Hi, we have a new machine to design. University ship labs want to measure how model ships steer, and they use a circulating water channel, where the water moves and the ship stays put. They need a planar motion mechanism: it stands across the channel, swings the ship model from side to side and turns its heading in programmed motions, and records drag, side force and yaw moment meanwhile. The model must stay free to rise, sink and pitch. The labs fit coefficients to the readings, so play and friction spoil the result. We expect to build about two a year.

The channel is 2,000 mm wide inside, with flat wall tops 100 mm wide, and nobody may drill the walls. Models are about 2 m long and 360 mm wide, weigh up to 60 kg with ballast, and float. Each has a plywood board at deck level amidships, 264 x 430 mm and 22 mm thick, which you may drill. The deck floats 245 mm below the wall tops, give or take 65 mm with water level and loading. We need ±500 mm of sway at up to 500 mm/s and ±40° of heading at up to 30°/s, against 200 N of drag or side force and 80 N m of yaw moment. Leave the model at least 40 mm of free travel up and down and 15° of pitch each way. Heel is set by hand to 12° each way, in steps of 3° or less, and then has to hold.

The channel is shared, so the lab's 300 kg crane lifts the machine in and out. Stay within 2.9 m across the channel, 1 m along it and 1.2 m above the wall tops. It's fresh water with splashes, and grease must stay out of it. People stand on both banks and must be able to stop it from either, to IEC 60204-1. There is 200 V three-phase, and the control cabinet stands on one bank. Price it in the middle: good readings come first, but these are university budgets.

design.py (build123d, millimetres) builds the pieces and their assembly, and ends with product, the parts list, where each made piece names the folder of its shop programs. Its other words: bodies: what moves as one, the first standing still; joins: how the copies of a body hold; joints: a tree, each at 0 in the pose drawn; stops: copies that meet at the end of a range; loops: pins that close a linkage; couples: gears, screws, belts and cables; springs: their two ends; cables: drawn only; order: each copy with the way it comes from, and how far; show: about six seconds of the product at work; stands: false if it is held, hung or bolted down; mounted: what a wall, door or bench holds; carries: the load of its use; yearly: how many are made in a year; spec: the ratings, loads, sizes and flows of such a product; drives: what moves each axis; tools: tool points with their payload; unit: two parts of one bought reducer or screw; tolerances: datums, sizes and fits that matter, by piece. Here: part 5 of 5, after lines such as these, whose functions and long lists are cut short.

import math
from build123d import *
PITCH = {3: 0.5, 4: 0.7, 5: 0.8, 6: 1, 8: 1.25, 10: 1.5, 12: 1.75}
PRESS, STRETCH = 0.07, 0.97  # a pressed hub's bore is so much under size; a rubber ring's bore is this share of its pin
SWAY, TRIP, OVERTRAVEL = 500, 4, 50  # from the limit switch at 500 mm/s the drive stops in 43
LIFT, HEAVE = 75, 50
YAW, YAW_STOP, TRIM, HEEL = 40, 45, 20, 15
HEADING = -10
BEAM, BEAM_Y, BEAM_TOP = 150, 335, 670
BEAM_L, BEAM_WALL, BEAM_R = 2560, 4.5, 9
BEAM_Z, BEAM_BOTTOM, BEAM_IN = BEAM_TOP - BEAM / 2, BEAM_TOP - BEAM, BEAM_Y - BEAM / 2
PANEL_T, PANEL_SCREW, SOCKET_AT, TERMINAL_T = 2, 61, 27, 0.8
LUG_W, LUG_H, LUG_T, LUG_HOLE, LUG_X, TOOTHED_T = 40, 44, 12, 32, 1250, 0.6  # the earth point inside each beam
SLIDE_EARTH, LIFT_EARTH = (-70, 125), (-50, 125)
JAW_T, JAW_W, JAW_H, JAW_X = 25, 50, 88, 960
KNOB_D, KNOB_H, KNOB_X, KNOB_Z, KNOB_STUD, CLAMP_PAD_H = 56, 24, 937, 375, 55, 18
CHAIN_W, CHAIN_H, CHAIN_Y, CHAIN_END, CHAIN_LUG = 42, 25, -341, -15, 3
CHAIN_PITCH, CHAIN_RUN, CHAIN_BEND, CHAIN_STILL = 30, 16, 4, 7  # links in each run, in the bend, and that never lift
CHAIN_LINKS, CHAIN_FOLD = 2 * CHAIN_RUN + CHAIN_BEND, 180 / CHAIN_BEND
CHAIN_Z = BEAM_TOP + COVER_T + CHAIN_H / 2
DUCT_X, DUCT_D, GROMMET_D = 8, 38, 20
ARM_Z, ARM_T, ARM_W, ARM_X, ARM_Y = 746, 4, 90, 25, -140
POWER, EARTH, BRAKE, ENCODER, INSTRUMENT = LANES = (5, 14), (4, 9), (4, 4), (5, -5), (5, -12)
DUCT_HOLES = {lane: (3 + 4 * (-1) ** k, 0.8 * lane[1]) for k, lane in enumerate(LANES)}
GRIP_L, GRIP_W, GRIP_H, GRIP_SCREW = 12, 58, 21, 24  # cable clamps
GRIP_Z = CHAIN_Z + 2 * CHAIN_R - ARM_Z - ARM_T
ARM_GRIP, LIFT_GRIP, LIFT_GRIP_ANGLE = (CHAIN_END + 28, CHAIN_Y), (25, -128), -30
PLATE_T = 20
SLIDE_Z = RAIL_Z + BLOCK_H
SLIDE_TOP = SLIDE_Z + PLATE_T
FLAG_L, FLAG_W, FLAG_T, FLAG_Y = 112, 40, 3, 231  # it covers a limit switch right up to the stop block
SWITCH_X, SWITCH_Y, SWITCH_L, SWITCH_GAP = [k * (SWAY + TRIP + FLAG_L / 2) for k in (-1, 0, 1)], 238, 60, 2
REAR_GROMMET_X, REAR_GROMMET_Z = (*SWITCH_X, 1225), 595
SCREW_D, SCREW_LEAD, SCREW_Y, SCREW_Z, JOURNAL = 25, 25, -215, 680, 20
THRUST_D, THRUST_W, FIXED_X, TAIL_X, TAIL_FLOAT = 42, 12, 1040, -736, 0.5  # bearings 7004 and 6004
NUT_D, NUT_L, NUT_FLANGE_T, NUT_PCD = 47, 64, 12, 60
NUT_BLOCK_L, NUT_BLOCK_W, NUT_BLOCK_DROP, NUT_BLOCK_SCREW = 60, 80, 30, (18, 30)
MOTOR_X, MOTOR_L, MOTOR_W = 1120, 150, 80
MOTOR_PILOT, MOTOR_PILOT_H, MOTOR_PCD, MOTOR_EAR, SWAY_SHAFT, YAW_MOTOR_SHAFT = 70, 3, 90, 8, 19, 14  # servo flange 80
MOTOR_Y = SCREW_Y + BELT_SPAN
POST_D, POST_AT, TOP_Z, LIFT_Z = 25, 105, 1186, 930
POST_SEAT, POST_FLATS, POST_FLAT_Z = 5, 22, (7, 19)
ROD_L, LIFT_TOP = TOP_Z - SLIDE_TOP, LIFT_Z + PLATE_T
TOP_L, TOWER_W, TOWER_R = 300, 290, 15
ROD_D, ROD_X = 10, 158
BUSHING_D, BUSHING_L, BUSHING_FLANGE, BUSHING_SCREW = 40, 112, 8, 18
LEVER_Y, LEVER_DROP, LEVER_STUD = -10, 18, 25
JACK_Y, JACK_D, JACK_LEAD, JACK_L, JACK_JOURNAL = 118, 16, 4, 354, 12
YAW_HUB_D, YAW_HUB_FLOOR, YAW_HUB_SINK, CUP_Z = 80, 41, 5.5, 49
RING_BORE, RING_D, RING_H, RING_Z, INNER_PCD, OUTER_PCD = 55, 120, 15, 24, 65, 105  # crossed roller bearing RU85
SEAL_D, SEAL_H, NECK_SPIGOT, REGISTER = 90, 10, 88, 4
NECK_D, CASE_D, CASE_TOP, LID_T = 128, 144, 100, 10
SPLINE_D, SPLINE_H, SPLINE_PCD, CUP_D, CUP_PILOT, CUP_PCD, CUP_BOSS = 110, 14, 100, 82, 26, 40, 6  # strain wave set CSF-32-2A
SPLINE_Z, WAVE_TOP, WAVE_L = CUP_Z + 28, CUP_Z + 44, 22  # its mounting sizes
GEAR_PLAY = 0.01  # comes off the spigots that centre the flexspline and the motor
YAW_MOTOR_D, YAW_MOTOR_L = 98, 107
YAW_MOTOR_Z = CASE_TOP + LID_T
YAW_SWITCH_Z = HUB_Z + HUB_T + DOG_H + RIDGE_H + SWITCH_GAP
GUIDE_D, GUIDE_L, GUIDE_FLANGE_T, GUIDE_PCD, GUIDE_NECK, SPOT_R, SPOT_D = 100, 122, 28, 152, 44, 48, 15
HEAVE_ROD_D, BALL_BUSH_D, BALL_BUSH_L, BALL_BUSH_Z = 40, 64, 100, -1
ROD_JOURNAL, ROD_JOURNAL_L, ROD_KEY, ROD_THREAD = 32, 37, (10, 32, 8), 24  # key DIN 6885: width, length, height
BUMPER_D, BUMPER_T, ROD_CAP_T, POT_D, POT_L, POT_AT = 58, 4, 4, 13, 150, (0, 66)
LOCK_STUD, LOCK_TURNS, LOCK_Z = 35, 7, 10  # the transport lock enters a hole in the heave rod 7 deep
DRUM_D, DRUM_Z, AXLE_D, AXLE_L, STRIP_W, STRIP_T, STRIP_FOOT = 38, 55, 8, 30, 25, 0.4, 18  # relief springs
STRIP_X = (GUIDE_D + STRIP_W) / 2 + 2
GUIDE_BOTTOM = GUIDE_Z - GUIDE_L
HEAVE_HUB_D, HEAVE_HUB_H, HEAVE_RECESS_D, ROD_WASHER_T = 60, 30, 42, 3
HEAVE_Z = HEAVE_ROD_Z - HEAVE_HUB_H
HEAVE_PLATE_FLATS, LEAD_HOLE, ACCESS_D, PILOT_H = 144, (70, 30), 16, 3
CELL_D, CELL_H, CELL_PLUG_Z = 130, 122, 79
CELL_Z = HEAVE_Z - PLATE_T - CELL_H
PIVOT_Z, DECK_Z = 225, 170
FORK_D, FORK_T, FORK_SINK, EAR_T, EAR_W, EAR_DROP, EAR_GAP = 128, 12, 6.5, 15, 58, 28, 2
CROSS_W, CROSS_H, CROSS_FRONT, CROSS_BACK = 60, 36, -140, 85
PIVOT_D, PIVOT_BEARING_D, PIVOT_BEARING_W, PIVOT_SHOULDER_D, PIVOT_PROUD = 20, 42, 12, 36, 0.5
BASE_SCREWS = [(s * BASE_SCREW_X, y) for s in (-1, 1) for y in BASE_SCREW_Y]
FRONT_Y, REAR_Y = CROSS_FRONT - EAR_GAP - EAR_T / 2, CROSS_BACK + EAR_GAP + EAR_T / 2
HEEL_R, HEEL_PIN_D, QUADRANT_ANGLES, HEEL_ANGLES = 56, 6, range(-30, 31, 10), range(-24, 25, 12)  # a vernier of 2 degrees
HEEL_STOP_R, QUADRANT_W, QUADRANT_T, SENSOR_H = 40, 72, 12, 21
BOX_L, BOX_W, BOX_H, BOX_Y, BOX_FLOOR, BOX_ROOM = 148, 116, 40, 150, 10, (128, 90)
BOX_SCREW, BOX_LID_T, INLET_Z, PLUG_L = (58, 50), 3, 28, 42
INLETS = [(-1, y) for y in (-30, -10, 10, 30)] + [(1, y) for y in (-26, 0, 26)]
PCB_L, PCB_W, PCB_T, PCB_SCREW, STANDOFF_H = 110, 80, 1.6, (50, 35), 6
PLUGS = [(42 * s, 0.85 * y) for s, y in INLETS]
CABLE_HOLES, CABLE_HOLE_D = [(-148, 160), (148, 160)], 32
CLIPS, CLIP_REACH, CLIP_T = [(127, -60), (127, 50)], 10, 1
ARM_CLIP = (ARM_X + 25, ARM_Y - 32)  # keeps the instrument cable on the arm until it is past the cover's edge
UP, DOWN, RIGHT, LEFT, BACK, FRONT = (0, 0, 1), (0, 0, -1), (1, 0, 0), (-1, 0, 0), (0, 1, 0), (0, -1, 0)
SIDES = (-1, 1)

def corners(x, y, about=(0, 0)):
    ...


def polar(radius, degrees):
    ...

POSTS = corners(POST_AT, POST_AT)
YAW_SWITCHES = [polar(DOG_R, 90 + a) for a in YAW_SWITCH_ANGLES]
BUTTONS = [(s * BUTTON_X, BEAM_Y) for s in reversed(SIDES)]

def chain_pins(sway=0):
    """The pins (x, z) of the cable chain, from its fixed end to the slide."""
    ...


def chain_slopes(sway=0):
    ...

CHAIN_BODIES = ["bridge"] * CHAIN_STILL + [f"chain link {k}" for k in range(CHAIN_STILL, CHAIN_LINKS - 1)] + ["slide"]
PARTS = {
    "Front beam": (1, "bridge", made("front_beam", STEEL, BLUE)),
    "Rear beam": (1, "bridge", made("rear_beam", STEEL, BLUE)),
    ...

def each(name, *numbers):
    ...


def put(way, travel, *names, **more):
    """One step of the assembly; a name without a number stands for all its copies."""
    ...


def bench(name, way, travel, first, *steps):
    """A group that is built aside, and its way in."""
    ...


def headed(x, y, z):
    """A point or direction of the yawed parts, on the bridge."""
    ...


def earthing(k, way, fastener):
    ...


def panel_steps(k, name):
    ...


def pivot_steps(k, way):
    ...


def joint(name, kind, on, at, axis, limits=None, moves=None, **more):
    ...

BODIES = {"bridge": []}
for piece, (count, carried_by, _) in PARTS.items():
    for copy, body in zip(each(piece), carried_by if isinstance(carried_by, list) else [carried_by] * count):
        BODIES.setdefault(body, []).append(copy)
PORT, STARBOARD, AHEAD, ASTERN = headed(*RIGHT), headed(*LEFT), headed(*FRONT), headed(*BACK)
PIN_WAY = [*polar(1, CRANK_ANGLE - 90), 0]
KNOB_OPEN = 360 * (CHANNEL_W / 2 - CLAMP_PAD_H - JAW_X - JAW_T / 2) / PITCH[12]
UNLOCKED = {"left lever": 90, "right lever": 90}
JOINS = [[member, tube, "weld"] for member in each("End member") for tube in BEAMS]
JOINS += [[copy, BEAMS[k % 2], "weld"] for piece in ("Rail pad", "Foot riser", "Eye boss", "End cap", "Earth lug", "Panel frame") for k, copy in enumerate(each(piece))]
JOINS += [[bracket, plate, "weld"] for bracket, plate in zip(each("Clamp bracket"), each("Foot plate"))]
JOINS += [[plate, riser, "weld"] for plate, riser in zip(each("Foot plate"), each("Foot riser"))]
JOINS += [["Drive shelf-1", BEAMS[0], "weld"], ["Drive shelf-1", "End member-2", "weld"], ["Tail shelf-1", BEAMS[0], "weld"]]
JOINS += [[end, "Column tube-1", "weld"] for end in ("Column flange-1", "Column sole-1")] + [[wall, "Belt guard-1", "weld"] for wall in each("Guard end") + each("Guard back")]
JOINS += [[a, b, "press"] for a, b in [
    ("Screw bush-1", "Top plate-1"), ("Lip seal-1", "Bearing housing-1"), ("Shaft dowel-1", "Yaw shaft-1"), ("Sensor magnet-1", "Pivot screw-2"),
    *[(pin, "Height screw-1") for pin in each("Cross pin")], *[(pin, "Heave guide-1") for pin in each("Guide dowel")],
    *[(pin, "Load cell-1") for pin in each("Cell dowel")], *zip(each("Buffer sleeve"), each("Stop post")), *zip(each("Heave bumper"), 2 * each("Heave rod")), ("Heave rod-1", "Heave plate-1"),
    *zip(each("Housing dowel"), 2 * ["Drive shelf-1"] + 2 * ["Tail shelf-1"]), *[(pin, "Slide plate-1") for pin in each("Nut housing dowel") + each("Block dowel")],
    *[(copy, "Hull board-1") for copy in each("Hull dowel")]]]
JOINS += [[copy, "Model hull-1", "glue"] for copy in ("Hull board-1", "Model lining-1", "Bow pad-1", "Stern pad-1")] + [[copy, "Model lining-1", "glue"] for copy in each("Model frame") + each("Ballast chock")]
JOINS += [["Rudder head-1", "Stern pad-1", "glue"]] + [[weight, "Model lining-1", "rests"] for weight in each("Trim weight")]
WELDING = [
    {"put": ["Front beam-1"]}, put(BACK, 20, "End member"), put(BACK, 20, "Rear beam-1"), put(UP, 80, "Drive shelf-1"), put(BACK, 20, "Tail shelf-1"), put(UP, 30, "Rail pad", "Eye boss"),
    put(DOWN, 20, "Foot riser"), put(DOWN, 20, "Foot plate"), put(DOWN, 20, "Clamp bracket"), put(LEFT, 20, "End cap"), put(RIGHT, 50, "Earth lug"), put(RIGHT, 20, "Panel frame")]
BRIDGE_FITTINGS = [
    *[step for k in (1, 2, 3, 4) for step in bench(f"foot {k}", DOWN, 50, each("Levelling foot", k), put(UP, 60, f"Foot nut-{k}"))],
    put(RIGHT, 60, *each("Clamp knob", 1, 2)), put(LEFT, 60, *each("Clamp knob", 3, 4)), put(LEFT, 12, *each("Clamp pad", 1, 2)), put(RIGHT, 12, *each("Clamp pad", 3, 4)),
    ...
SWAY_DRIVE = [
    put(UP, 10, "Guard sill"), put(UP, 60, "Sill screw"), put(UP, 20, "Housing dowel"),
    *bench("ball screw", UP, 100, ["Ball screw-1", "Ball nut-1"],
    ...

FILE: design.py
SLIDE = [
    *bench("slide", UP, 40, ["Slide plate-1"],
           put(UP, 20, "Post", "Lock rod"), put(DOWN, 10, *each("Post washer", 1, 2, 3, 4)), put(DOWN, 50, *each("Post screw", 1, 2, 3, 4), *each("Lock rod screw", 1, 2)),
           put(DOWN, 15, "Block dowel"), put(DOWN, 10, "Switch flag"), put(DOWN, 15, "Flag screw"), put(DOWN, 10, "Amplifier box"), put(UP, 40, "Box screw"),
           put(DOWN, 45, "Standoff"), put(DOWN, 40, "Amplifier board"), put(DOWN, 40, "Board screw"),
           put(LEFT, 12, *each("Sensor socket", 1, 2, 3, 4)), put(RIGHT, 12, *each("Sensor socket", 5, 6, 7)), put(DOWN, 10, "Lid gasket"), put(DOWN, 10, "Box lid"), put(DOWN, 15, "Lid screw"),
           put(UP, 30, "Slide grommet", *each("Cable clip", 1, 2)), put(UP, 15, *each("Clip screw", 1, 2), "Grease nipple"), *earthing(5, UP, "Earth screw-3")),
    put(UP, 35, "Nut housing dowel"), put(UP, 35, "Slide screw", "Nut housing screw"), put(LEFT, 12, *each("Sensor plug", 1, 2, 3, 4)), put(RIGHT, 12, *each("Sensor plug", 5, 6, 7))]
TOWER = [
    *bench("lift", UP, 400, ["Lift plate-1"],
           put(UP, 60, "Post bushing"), put(UP, 70, "Bushing screw"), put(UP, 50, "Yaw switch"), put(UP, 30, "Yaw switch nut"),
           put(UP, 10, "Cable clamp-2"), put(UP, 35, "Lift clamp screw"), *earthing(6, UP, "Earth screw-4"),
           put(DOWN, 10, "Stop post"), put(UP, 35, "Stop post screw"), put(DOWN, 25, "Buffer sleeve"), put(UP, 20, "Bearing housing"), put(UP, 30, "Lip seal"),
           *bench("yaw shaft", UP, 120, ["Yaw hub-1"],
                  put(DOWN, 25, "Yaw bearing inner ring", "Yaw bearing outer ring"), put(UP, 40, "Inner ring screw"), put(DOWN, 15, "Yaw shaft"), put(UP, 50, "Yaw hub screw"), put(DOWN, 15, "Shaft dowel")),
           put(UP, 30, "Gear case"), put(DOWN, 80, "Case screw"), put(UP, 60, "Circular spline", "Flexspline"), put(UP, 70, "Spline screw", "Flexspline screw with thread lock"),
           *bench("yaw motor", UP, 40, ["Yaw motor-1", "Yaw rotor-1"],
                  put(DOWN, 40, "Motor flange"), put(UP, 120, "Yaw motor screw"), put(DOWN, 35, "Wave spacer"), put(BACK, 8, "Yaw motor key"), put(DOWN, 30, "Wave generator"),
                  put(DOWN, 10, "Shaft end washer"), put(DOWN, 25, "Shaft end screw with thread lock")),
           put(UP, 25, "Motor flange screw"),
           *bench("shaft flange", DOWN, 40, ["Shaft flange-1"], put(UP, 10, "Yaw dog"), put(UP, 40, "Dog screw")), put(DOWN, 35, "Shaft screw"),
           put(LEFT, 10, "Left lock block"), put(RIGHT, 10, "Right lock block"),
           put(LEFT, 35, *each("Lock block screw", 1, 2), "Clamp lever-1"), put(RIGHT, 35, *each("Lock block screw", 3, 4), "Clamp lever-2"),
           put(UP, 20, "Gauge rod"), put(DOWN, 340, "Height screw", "Height nut"), put(DOWN, 20, "Height nut screw"),
           put(DOWN, 25, "Stop collar-1"), put(UP, 230, "Stop collar-2"), put(PIN_WAY, 30, *each("Cross pin", 1, 2))),
    *bench("top plate", UP, 300, ["Top plate-1"], put(UP, 30, "Screw bush")),
    put(UP, 10, *each("Post washer", 5, 6, 7, 8)), put(UP, 50, *each("Post screw", 5, 6, 7, 8), *each("Lock rod screw", 3, 4)),
    put(UP, 60, "Thrust bearing washer", "Thrust bearing"), put(UP, 50, "Crank"), put(PIN_WAY, 35, "Cross pin-3"), put(UP, 20, "Crank handle")]
COVERS = [
    put(UP, 90, "Front cover", "Rear cover"), put(UP, 15, "Cover screw", "Chain grommet", "Cover plug"), put(UP, 10, "Arm spacer"), put(UP, 10, "Chain arm"), put(UP, 35, "Arm screw"),
    put(FRONT, 70, "Chain anchor", "Chain end"), put(UP, 15, "Chain anchor screw", "Chain end screw"),
    put(UP, 10, "Cable clamp-1"), put(UP, 30, "Arm clamp screw"), put(UP, 30, "Cable clip-3"), put(UP, 15, "Clip screw-3"), *earthing(7, UP, "Arm earth screw"),
    *[{"put": [copy], "in_place": "opened"} for copy in each("Chain link")],  # each link's cheeks spring over the pins of the next
    *bench("belt guard", UP, 130, ["Belt guard-1"], put(FRONT, 10, "Guard end-1"), put(BACK, 10, "Guard end-2"), put(RIGHT, 10, "Guard back")), put(UP, 15, "Guard screw"), put(UP, 30, "Lifting eye"),
    *[step for k in (1, 2) for step in bench(f"stop button {k}", UP, 50, [f"Button plate-{k}"], put(UP, 50, f"Stop button-{k}"), put(DOWN, 50, f"Button nut-{k}"))], put(UP, 15, "Button plate screw"),
    *earthing(3, RIGHT, "Earth screw-1"), *earthing(4, RIGHT, "Earth screw-2"), *panel_steps(1, "Front panel"), *panel_steps(2, "Rear panel"),
    put(RIGHT, 15, "Panel screw")]
COLUMN = [
    *bench("column", DOWN, 360, ["Column tube-1"], put(UP, 10, "Column flange"), put(DOWN, 10, "Column sole")), put(DOWN, 360, "Column screw"),
    *bench("balance", DOWN, 240, ["Heave rod-1"],
           put(ASTERN, 15, "Heave rod key"), put(DOWN, 50, "Heave plate"), put(DOWN, 25, "Heave rod washer"), put(DOWN, 45, "Heave rod screw with thread lock"),
           *bench("load cell", DOWN, 15, ["Load cell-1"], put(UP, 15, "Cell dowel-1"), put(DOWN, 15, "Cell dowel-2")), put(UP, 30, "Cell screw"), put(UP, 240, "Heave bumper-1"),
           *bench("heave guide", UP, 200, ["Heave guide-1"], put(UP, 110, "Ball spline nut"), put(UP, 35, "Spline nut screw with thread lock", "Guide dowel"), put(AHEAD, 35, "Transport lock")),
           put(UP, 15, "Heave bumper-2"), put(UP, 10, "Rod cap"), put(UP, 35, "Rod cap screw with thread lock"),
           put(UP, 250, "Heave sensor", "Heave sensor rod"), put(ASTERN, 30, "Sensor set screw"),
           *[step for k, way in ((1, STARBOARD), (2, PORT)) for step in (put(way, 45, f"Relief drum-{k}", f"Relief spring-{k}"), put(way, 45, f"Drum axle-{k}"))],
           put(UP, 25, "Strip screw with thread lock")),
    put(DOWN, 350, "Guide screw")]

GIMBAL = [
    *bench("fork", DOWN, 15, ["Gimbal fork-1"], put(DOWN, 15, "Pitch buffer")), put(DOWN, 25, "Fork screw with thread lock"),
    *bench("cross", DOWN, 50, ["Gimbal cross-1"], put(UP, 10, "Heel quadrant"), put(DOWN, 50, "Quadrant screw")),
    *pivot_steps(1, STARBOARD), put(STARBOARD, 20, "Pivot retainer-1"), put(STARBOARD, 20, *each("Retainer screw with thread lock", 1, 2, 3, 4)),
    *pivot_steps(2, PORT), put(PORT, 10, "Sensor magnet"), put(PORT, 20, "Pitch sensor"), put(PORT, 25, "Pitch sensor screw"),
    *bench("cradle", DOWN, 100, ["Hull plate-1"], put(UP, 10, "Front pedestal", "Rear pedestal"), put(DOWN, 25, "Pedestal screw with thread lock")),
    *pivot_steps(4, ASTERN), put(ASTERN, 20, "Pivot retainer-2"), put(ASTERN, 20, *each("Retainer screw with thread lock", 5, 6, 7, 8)),
    *pivot_steps(3, AHEAD), put(AHEAD, 40, "Heel pin", "Heel stop screw with thread lock"),
    *bench("model", DOWN, 30, ["Model hull-1"], put(UP, 150, "Model lining"), put(UP, 150, "Model frame", "Ballast chock", "Bow pad", "Stern pad"), put(UP, 20, "Rudder head"),
           *bench("hull board", UP, 50, ["Hull board-1"], put(DOWN, 15, "Nut bar"), put(UP, 35, "Nut bar screw", "Hull dowel"))),
    *[{"put": [copy], "path": [[0, 0, 50], headed(2 * x, 0, 0)]} for copy, (x, _) in zip(each("Hull screw"), BASE_SCREWS)], put(UP, 180, "Trim weight")]


def chain_folds(sway=0):
    slopes = chain_slopes(sway)
    return {k: slopes[k - 1] - slopes[k] for k in range(CHAIN_STILL, CHAIN_LINKS - 1)}


CHAIN_PINS, CHAIN_FOLDS = [[x, CHAIN_Y, z] for x, z in chain_pins()], chain_folds()
SHOW_STEPS, SHOW_SECONDS, SHOW_SWAY, SHOW_YAW, SHOW_LIFT, SHOW_SINKAGE, SHOW_TRIM = 140, 5.6, 320, 20, 12, 8, 1.5
# The operator sets the height over the floating model
SETTING_UP = [{"move": UNLOCKED, "seconds": 0.25}, {"move": {"crank": 360 * SHOW_LIFT / JACK_LEAD, "heave": -SHOW_LIFT}, "seconds": 1}, {"move": dict.fromkeys(UNLOCKED, 0), "seconds": 0.25}]


def pure_yaw(t):
    """One step of a pure yaw test: the heading follows the speed of the slide, the model sinks and trims, and the chain rolls along."""
    phase = 2 * math.pi * t * t * (3 - 2 * t)
    sway, ease = SHOW_SWAY * math.sin(phase), min(1, 5 * t, 5 * (1 - t))
    rolled = {CHAIN_BODIES[k]: fold - CHAIN_FOLDS[k] for k, fold in chain_folds(-sway).items()}
    afloat = {"heave": -SHOW_LIFT - SHOW_SINKAGE * math.sin(phase) ** 2, "pitch": SHOW_TRIM * math.sin(2 * phase)}
    return {"move": {"sway": -sway, "yaw": ease * (-HEADING - SHOW_YAW * math.cos(phase)), **afloat, **rolled}, "seconds": SHOW_SECONDS / SHOW_STEPS, "steady": True}


def cable(d, *points, finish="black rubber"):
    """Points are (body, place, direction); without a direction it runs from the point before to the next."""
    places = [Vector(*p[1]) for p in points]
    ways = [Vector(*p[2]) if len(p) > 2 else (places[k + 1] - places[k]).normalized() + (places[k] - places[k - 1]).normalized() for k, p in enumerate(points)]
    return {"d": d, "finish": finish, "through": [[p[0], list(place), list(way.normalized())] for p, place, way in zip(points, places, ways)]}


def from_socket(side, number):
    y, z = corners(SOCKET_AT, SOCKET_AT, (side * BEAM_Y, BEAM_Z))[number]
    return [("bridge", (BEAM_L / 2 - x, y, z), LEFT) for x in (14, 40)]


def earth_lug_end(side, way):
    return "bridge", (LUG_X + 2, side * BEAM_Y, BEAM_BOTTOM + BEAM_WALL + LUG_HOLE + 16), way


def earth_wire(side):
    loop = [("bridge", (LUG_X - x, side * BEAM_Y - y, BEAM_Z + z), way) for x, y, z, way in ((28, 18, -4, UP), (14, 6, 12, RIGHT))]
    return from_socket(side, 0) + loop + [earth_lug_end(side, DOWN)]


def panel_strap(side):
    loop = [("bridge", (BEAM_L / 2 - x, side * BEAM_Y, BEAM_Z + z), way) for x, z, way in ((40, 22, UP), (16, 42, RIGHT), (-4, 16, DOWN))]
    return [earth_lug_end(side, UP)] + loop


def through_chain(lane):
    y, (dx, dy) = CHAIN_Y + lane[1], DUCT_HOLES[lane]
    duct = [("bridge", (DUCT_X + dx, CHAIN_Y + dy, z), UP) for z in (BEAM_TOP - 12, BEAM_TOP + 2)]
    links = [(body, ((a[0] + b[0]) / 2, y, (a[2] + b[2]) / 2), (b[0] - a[0], 0, b[2] - a[2])) for body, a, b in zip(CHAIN_BODIES, CHAIN_PINS, CHAIN_PINS[1:])]
    clamp = [("slide", (ARM_GRIP[0] + s * GRIP_L / 2, y, ARM_Z + ARM_T + GRIP_Z), RIGHT) for s in SIDES]
    return [("bridge", (DUCT_X + 60, y, BEAM_Z), LEFT), *duct, ("bridge", (CHAIN_END - 4, y, CHAIN_Z), LEFT), *links[CHAIN_STILL - 1:], *clamp]


def to_yaw_motor(lane, k):
    def spread(*points):
        return [(body, (x - 3 * k, y + 6 * k, z + 4 * k)) for body, (x, y, z) in points]

    (c, s), plug = polar(1, LIFT_GRIP_ANGLE), LIFT_TOP + YAW_MOTOR_Z + 40
    loop = spread(("slide", (66, -318, ARM_Z + 32)), ("slide", (108, -250, ARM_Z + 52)), ("lift", (112, -185, LIFT_Z - 30)), ("lift", (76, -162, LIFT_TOP + 4)))
    clamp = [("lift", (LIFT_GRIP[0] + c * x - s * lane[1], LIFT_GRIP[1] + s * x + c * lane[1], LIFT_TOP + GRIP_Z), (-c, -s, 0)) for x in (GRIP_L / 2, -GRIP_L / 2)]
    rise = spread(("lift", (-25, -102, LIFT_TOP + 26)), ("lift", (-72, -66, LIFT_TOP + 44)))
    return through_chain(lane) + loop + clamp + rise + [("lift", (-95, 11 * k - 8, plug - 40), UP), ("lift", (-YAW_MOTOR_D / 2 - 8, 11 * k, plug), RIGHT)]


def into_box(number):
    (s, y), (plug_x, plug_y) = INLETS[number], PLUGS[number]
    inlet = [("slide", (s * x, BOX_Y - y, SLIDE_Z - INLET_Z), (-s, 0, 0)) for x in (BOX_L / 2 + PLUG_L + 1, BOX_ROOM[0] / 2 - 2)]
    return inlet + [("slide", (plug_x, BOX_Y - plug_y, SLIDE_Z - BOX_FLOOR - STANDOFF_H - PCB_T), (-s, 0, 1.5))]


def through_slide(side, offset):
    x, y = CABLE_HOLES[side > 0]
    return [("slide", (x, y + offset, z), DOWN) for z in (SLIDE_TOP + 5, SLIDE_Z)]


def from_yaw_switch(k):
    x, y = YAW_SWITCHES[k]
    tail = YAW_SWITCH_Z + SWITCH_L
    return [("lift", (x, y, tail), UP), ("lift", (x * 0.8 - 22 * (k == 1), y + 22, tail + 26)), ("lift", (x * 0.6 - 35, TOWER_W / 2 + 14, tail), (-0.2, 1, -0.5)),
            ("lift", (x * 0.3 - 85, 265, tail - 75)), ("slide", (x * 0.1 - 138, 215, SLIDE_TOP + 75))]


def from_sway_switch(k):
    x, tail = SWITCH_X[k], SLIDE_Z - FLAG_T - SWITCH_GAP - SWITCH_L
    end = [(body, (at[0], at[1] + 4 * (k - 1), at[2]), RIGHT) for body, at, _ in reversed(from_socket(1, 2))]
    return [("bridge", (x, SWITCH_Y, tail), DOWN), ("bridge", (x, SWITCH_Y, REAR_GROMMET_Z + 18), DOWN), ("bridge", (x, SWITCH_Y + 18, REAR_GROMMET_Z), BACK),
            ("bridge", (x, BEAM_Y - 40, REAR_GROMMET_Z), BACK), ("bridge", (x + 70, BEAM_Y + SOCKET_AT + 4 * (k - 1), BEAM_Z - SOCKET_AT), RIGHT)] + end


def to_sway_motor(socket, dx, dz, plug):
    x, z = REAR_GROMMET_X[-1] + dx, REAR_GROMMET_Z + dz
    return from_socket(1, socket)[:1] + [("bridge", (x, BEAM_IN + 8, z), FRONT), ("bridge", (x, BEAM_IN - 20, z), FRONT), ("bridge", (MOTOR_X + plug, MOTOR_Y + MOTOR_W / 2 + 14, SCREW_Z), FRONT)]


def to_stop_button(x, y):
    run = [("bridge", (x + 70, y + SOCKET_AT + 10, BEAM_Z - SOCKET_AT), LEFT)] * (x < 0)
    return from_socket(1, 2) + run + [("bridge", (x, y, BEAM_TOP + PANEL_T - 40), UP)]


# Supplies, all from the cabinet beside the channel, which has the 30 mA earth leakage breaker, a 10 A breaker for each drive
# and a 1 A fuse on each low-voltage rail; they enter at the sockets in the right ends of the beams:
#   sway drive, 200 V three-phase, 4.8 A, peak 14 A: socket 5, 4 x 0.75 mm2 to the sway motor; its encoder, 5 V 0.2 A: socket 6; its brake output, 24 V 0.4 A: socket 8
#   yaw drive, 200 V three-phase, 2.6 A, peak 8 A: socket 1, slim robot cable 4 x 0.5 mm2, 300 V, through the chain to the yaw motor; its encoder, 5 V 0.2 A: socket 3
#   brake output of the yaw drive, 24 V 0.4 A: socket 2, through the chain to the brake
#   instrument supply, 15 V, 0.15 A drawn: socket 4, through the chain to the amplifier board, which gives the load cell 10 V 86 mA, the heave and pitch
#     sensors 5 V and the three yaw switches 15 V, and returns five analogue and three switch signals to the controller
#   control supply, 24 V 0.1 A: socket 7 to the three sway switches, and to the two channels of both stop buttons, in series with the one at the desk
#   protective earth: from sockets 1 and 5 to the lug welded in each beam, and on to its panel; 2.5 mm2 through the chain to chain arm, slide and lift plate;
#     and in the motor cables to both motors
# A stop button, a limit switch or a load cell signal past its range makes a category 1 stop (IEC 60204-1): the drives ramp down, sway at 3.3 m/s2 in 38 mm,
# then lose their torque, and the brakes close. The controller limits the sway drive's push to 360 N, but not its braking,
# and the yaw drive's current to the cell's 100 N m. A key switch keeps the torque off while height, heel or model are set by hand.
PITCH_LEAD_X = CROSS_W / 2 + EAR_GAP + EAR_T + SENSOR_H
GREEN_YELLOW = "#9acd32 plastic"
CABLES = [
    cable(POWER[0], *from_socket(-1, 0), *to_yaw_motor(POWER, 1)),
    cable(BRAKE[0], *from_socket(-1, 1), *to_yaw_motor(BRAKE, 0)),
    cable(ENCODER[0], *from_socket(-1, 2), *to_yaw_motor(ENCODER, -1)),
    cable(INSTRUMENT[0], *from_socket(-1, 3), *through_chain(INSTRUMENT), ("slide", (48, -340, ARM_Z + 14)),
          *[("slide", (ARM_CLIP[0] + CLIP_REACH, y, ARM_Z + ARM_T + 5), BACK) for y in (-300, ARM_CLIP[1] + 5)],
          ("slide", (70, -142, ARM_Z + 8)), ("slide", (126, -115, SLIDE_TOP + 9)), ("slide", (137, -80, SLIDE_TOP + 5), BACK),
          ("slide", (137, 60, SLIDE_TOP + 5), BACK), ("slide", (146, 135, SLIDE_TOP + 28), BACK), *through_slide(1, 0), *into_box(5), finish="light grey plastic"),
    cable(6, ("heave", headed(0, -CELL_D / 2 - 20, CELL_Z + CELL_PLUG_Z), AHEAD), ("heave", (-55, -118, CELL_Z + CELL_PLUG_Z + 14), (-1, 0, 0.2)), ("heave", (-150, -85, CELL_Z + CELL_PLUG_Z + 32), (-1, 0.8, 0.8)),
          ("lift", (-250, 10, SLIDE_Z - 150)), ("slide", (-215, 110, SLIDE_Z - 65)), *into_box(3), finish="light grey plastic"),
    cable(3, ("heave", headed(PITCH_LEAD_X, 0, PIVOT_Z), PORT), ("heave", headed(PITCH_LEAD_X + 12, 4, PIVOT_Z + 14), UP), ("heave", headed(*LEAD_HOLE, HEAVE_Z - PLATE_T), UP), ("heave", headed(*LEAD_HOLE, HEAVE_Z - 8), UP),
          ("heave", headed(LEAD_HOLE[0] + 6, LEAD_HOLE[1] + 16, HEAVE_Z + 5), headed(0.4, 1, 0)), ("heave", (190, 70, HEAVE_Z + 40)), ("slide", (225, 115, SLIDE_Z - 90)), *into_box(6)),
    cable(3, ("column", headed(*POT_AT, GUIDE_BOTTOM + POT_L), UP), ("column", headed(*POT_AT, GUIDE_BOTTOM + POT_L + 120), UP),
          ("lift", (55, 125, SLIDE_TOP + 95)), ("slide", (80, 235, SLIDE_TOP + 90)), ("slide", (140, 205, SLIDE_TOP + 90)), *through_slide(1, 8), *into_box(4)),
    *[cable(3, *from_yaw_switch(k), *through_slide(-1, 6 - 6 * k), *into_box(k)) for k in range(3)],
    *[cable(3, *from_sway_switch(k)) for k in range(3)],
    *[cable(3, *wire(side), finish=GREEN_YELLOW) for wire in (earth_wire, panel_strap) for side in SIDES],
    cable(EARTH[0], earth_lug_end(-1, UP), ("bridge", (LUG_X - 40, -BEAM_Y, BEAM_Z + 22), LEFT), *through_chain(EARTH), ("slide", (ARM_X + 22, -300, ARM_Z + 11), BACK),
          ("slide", (ARM_X, ARM_Y - 16, ARM_Z + ARM_T + 2.5), BACK), finish=GREEN_YELLOW),
    cable(3, ("slide", (SLIDE_EARTH[0], SLIDE_EARTH[1] + 16, SLIDE_TOP + 2), BACK), ("slide", (-66, 175, SLIDE_TOP + 28)), ("lift", (-45, 255, LIFT_Z - 70), UP),
          ("lift", (LIFT_EARTH[0], LIFT_EARTH[1] + 16, LIFT_TOP + 2), FRONT), finish=GREEN_YELLOW),
    cable(7, *to_sway_motor(0, 0, -4, 93)),
    cable(6, *to_sway_motor(1, 3, 3, 113)),
    cable(4, *to_sway_motor(3, -4, 3, 73)),
    *[cable(4, *to_stop_button(*at)) for at in BUTTONS]]

CELL_RATING = 300
SEATS = {
    "Fixed housing": [([0, 0, -THRUST_W], THRUST_D)],
    "Tail housing": [([0, 0, -THRUST_W / 2], THRUST_D)],
    "Nut housing": [([0, 0, -NUT_BLOCK_L / 2], NUT_D)],
    "Bearing housing": [([0, 0, RING_Z + REGISTER / 2], RING_D)],
    "Gear case": [([0, 0, SPLINE_Z + SPLINE_H / 2], SPLINE_D), ([0, 0, RING_Z + RING_H - REGISTER / 2], RING_D)],
    "Motor flange": [([0, 0, LID_T / 2], MOTOR_PILOT)],
    "Slide plate": [([x, y, PLATE_T - POST_SEAT / 2], POST_D) for x, y in POSTS],
    "Top plate": [([x, y, POST_SEAT / 2], POST_D) for x, y in POSTS],
    "Lift plate": [([x, y, -PLATE_T / 2], BUSHING_D) for x, y in POSTS],
    "Heave guide": [([0, 0, -GUIDE_L / 2], BALL_BUSH_D)],
    "Heave plate": [([0, 0, HEAVE_HUB_H / 2], ROD_JOURNAL - PRESS)],
    "Gimbal fork": [([s * (CROSS_W / 2 + EAR_T), 0, 0], PIVOT_BEARING_D) for s in SIDES],
    "Front pedestal": [([0, 0, 0], PIVOT_BEARING_D)],
    "Rear pedestal": [([0, 0, 0], PIVOT_BEARING_D)]}
TOLERANCES = {piece: {"general": "ISO 2768-mK", "features": [{"at": at, "d": d, "size": "H7", "ra": 0.8} for at, d in seats]} for piece, seats in SEATS.items()}
for piece in ("Slide plate", "Top plate", "Lift plate"):
    for feature in TOLERANCES[piece]["features"]:
        feature["position"] = 0.05
# The spigots that centre the strain wave set are h7 on their nominal size
for piece, d, z, band in (("Yaw hub", CUP_PILOT, CUP_Z + REGISTER / 2, 0.021), ("Motor flange", SPLINE_D, -1, 0.035)):
    spigot = {"at": [(d - GEAR_PLAY) / 2, 0, z], "size": [round(GEAR_PLAY - band, 3), GEAR_PLAY], "ra": 0.8}
    TOLERANCES.setdefault(piece, {"general": "ISO 2768-mK", "features": []})["features"].append(spigot)
TOLERANCES["together"] = [["Nut housing", "Slide plate"]]

product = {
    "name": "Planar motion mechanism for a circulating water channel",
    "yearly": 2,
    "pieces": {piece: how for piece, (_, _, how) in PARTS.items()},
    "bodies": BODIES,
    "joins": JOINS,
    "joints": [
        # The controller also limits sway and yaw together, so that the hull clears the channel's walls
        joint("sway", "slide", "bridge", [0, 0, SLIDE_Z], RIGHT, [-SWAY, SWAY], "slide"),
        joint("sway screw", "hinge", "bridge", [FIXED_X, SCREW_Y, SCREW_Z], RIGHT),
        joint("sway rotor", "hinge", "bridge", [MOTOR_X, MOTOR_Y, SCREW_Z], RIGHT),
        joint("crank", "hinge", "slide", [0, JACK_Y, TOP_Z], DOWN, [-360 * LIFT / JACK_LEAD, 360 * LIFT / JACK_LEAD], after=UNLOCKED, holds_by=["Height screw-1", "Height nut-1"]),
        joint("height", "slide", "slide", [0, 0, LIFT_Z], UP, [-LIFT, LIFT], "lift", after=UNLOCKED, holds_by=["Right lock block-1", "Lock rod-2"]),
        *[joint(name, "screw", "lift", [s * ROD_X, LEVER_Y, LIFT_TOP - LEVER_DROP], [s, 0, 0], [0, 12 * 360], pitch=PITCH[6], comes_out=True) for s, name in zip(SIDES, UNLOCKED)],
        joint("yaw", "hinge", "lift", [0, 0, LIFT_TOP + RING_Z], UP, [-YAW - HEADING, YAW - HEADING], "column"),
        joint("yaw rotor", "hinge", "lift", [0, 0, LIFT_TOP + YAW_MOTOR_Z], UP),
        joint("transport lock", "screw", "column", headed(0, -SPOT_R, GUIDE_BOTTOM + LOCK_Z), AHEAD, [-360 * LOCK_TURNS, 22 * 360], pitch=PITCH[8], comes_out=True),
        joint("heave", "slide", "column", [0, 0, GUIDE_BOTTOM], UP, [-HEAVE, HEAVE], holds_by="load"),  # the water floats the model at mid-stroke; it is left out
        joint("pitch", "hinge", "heave", [0, 0, PIVOT_Z], PORT, [-TRIM, TRIM], "cross", holds_by="load"),  # the water keeps the model level
        joint("roll", "hinge", "cross", [0, 0, PIVOT_Z], ASTERN, [-HEEL, HEEL], "model", after={"heel pin": 8 * 360}, holds_by=["Heel pin-1", "Heel quadrant-1"]),
        joint("heel pin", "screw", "model", headed(0, FRONT_Y, PIVOT_Z + HEEL_R), AHEAD, [0, 19 * 360], pitch=PITCH[8], comes_out=True),
        *[joint(f"knob {k + 1}", "screw", "bridge", [x, y, KNOB_Z], [-x / JAW_X, 0, 0], [0, KNOB_OPEN], pitch=PITCH[12]) for k, (x, y) in enumerate(corners(JAW_X, BEAM_Y))],
        *[joint(CHAIN_BODIES[k], "hinge", CHAIN_BODIES[k - 1], CHAIN_PINS[k], BACK, [-fold, CHAIN_FOLD + 0.05 - fold], limp=True) for k, fold in CHAIN_FOLDS.items()]],
    "stops": [
        {"joint": "height", "at": -LIFT, "between": ["Height nut-1", "Stop collar-1"]}, {"joint": "height", "at": LIFT, "between": ["Height nut-1", "Stop collar-2"]},
        {"joint": "heave", "at": -HEAVE, "between": ["Heave bumper-2", "Ball spline nut-1"]}, {"joint": "heave", "at": HEAVE, "between": ["Heave bumper-1", "Heave guide-1"]},
        *[{"joint": "pitch", "at": s * TRIM, "between": ["Gimbal cross-1", buffer]} for s, buffer in zip(SIDES, each("Pitch buffer"))],
        {"joint": "transport lock", "at": -360 * LOCK_TURNS, "between": ["Transport lock-1", "Heave guide-1"]}],
    # The relief springs carry the heave rod, the load cell and the gimbal, so that the model floats at its own draught
    "springs": [{"copy": copy, "from": ["column", headed(s * STRIP_X, -s * DRUM_D / 2, GUIDE_BOTTOM + DRUM_Z)], "to": ["heave", headed(s * STRIP_X, -s * DRUM_D / 2, HEAVE_Z)]}
                for s, copy in zip(SIDES, each("Relief spring"))],
    "couples": [
        {"follows": "sway screw", "drive": "sway", "ratio": -360 / SCREW_LEAD, "between": ["Ball screw-1", "Ball nut-1"], "unit": True},
        {"follows": "sway rotor", "drive": "sway screw", "between": ["Motor pulley-1", "Screw pulley-1"], "belt": "Belt-1"},
        {"follows": "height", "drive": "crank", "ratio": JACK_LEAD / 360, "between": ["Height nut-1", "Height screw-1"], "unit": True},
        {"follows": "yaw rotor", "drive": "yaw", "ratio": -100, "between": ["Wave generator-1", "Flexspline-1"], "unit": True}],
    "drives": [
        {"joint": "sway", "by": ["Sway motor-1", "Sway rotor-1"], "rated": 500, "peak": 1500, "speed": 500, "brake": True},
        {"joint": "yaw", "by": ["Yaw motor-1", "Yaw rotor-1"], "rated": 80, "peak": 240, "speed": 30, "brake": True}],
    "tools": [{"on": "Hull plate-1", "at": [0, 0, DECK_Z], "payload_kg": 60}],  # the drives move the model's mass, and the water bears its weight
    "loops": [{"between": CHAIN_BODIES[-2:], "at": CHAIN_PINS[-2], "axis": BACK}],
    "cables": CABLES,
    "order": WELDING + BRIDGE_FITTINGS + SWAY_DRIVE + SLIDE + TOWER + COVERS + COLUMN + GIMBAL,  # the cables are laid before the panels and the box lid go on
    "show": SETTING_UP + [pure_yaw(k / SHOW_STEPS) for k in range(1, SHOW_STEPS + 1)],
    "stands": False,
    "mounted": each("Levelling foot"),  # the feet only stand on the channel's walls, and the four clamp pads brace the bridge between them
    "carries": [{"on": ["Hull plate-1"], "newtons": CELL_RATING, "way": way} for way in (RIGHT, BACK)],
    "tolerances": TOLERANCES,
    "spec": {"grams": 267000 + 40000,
             "volts": 200, "watts": 750 + 400, "loads": [{"joint": "yaw", "newton_metres": 80}],
             "work": [{"drive": "crank", "by": "hand", "out": "height", "travel": 2 * LIFT, "newtons": 600}]},
}
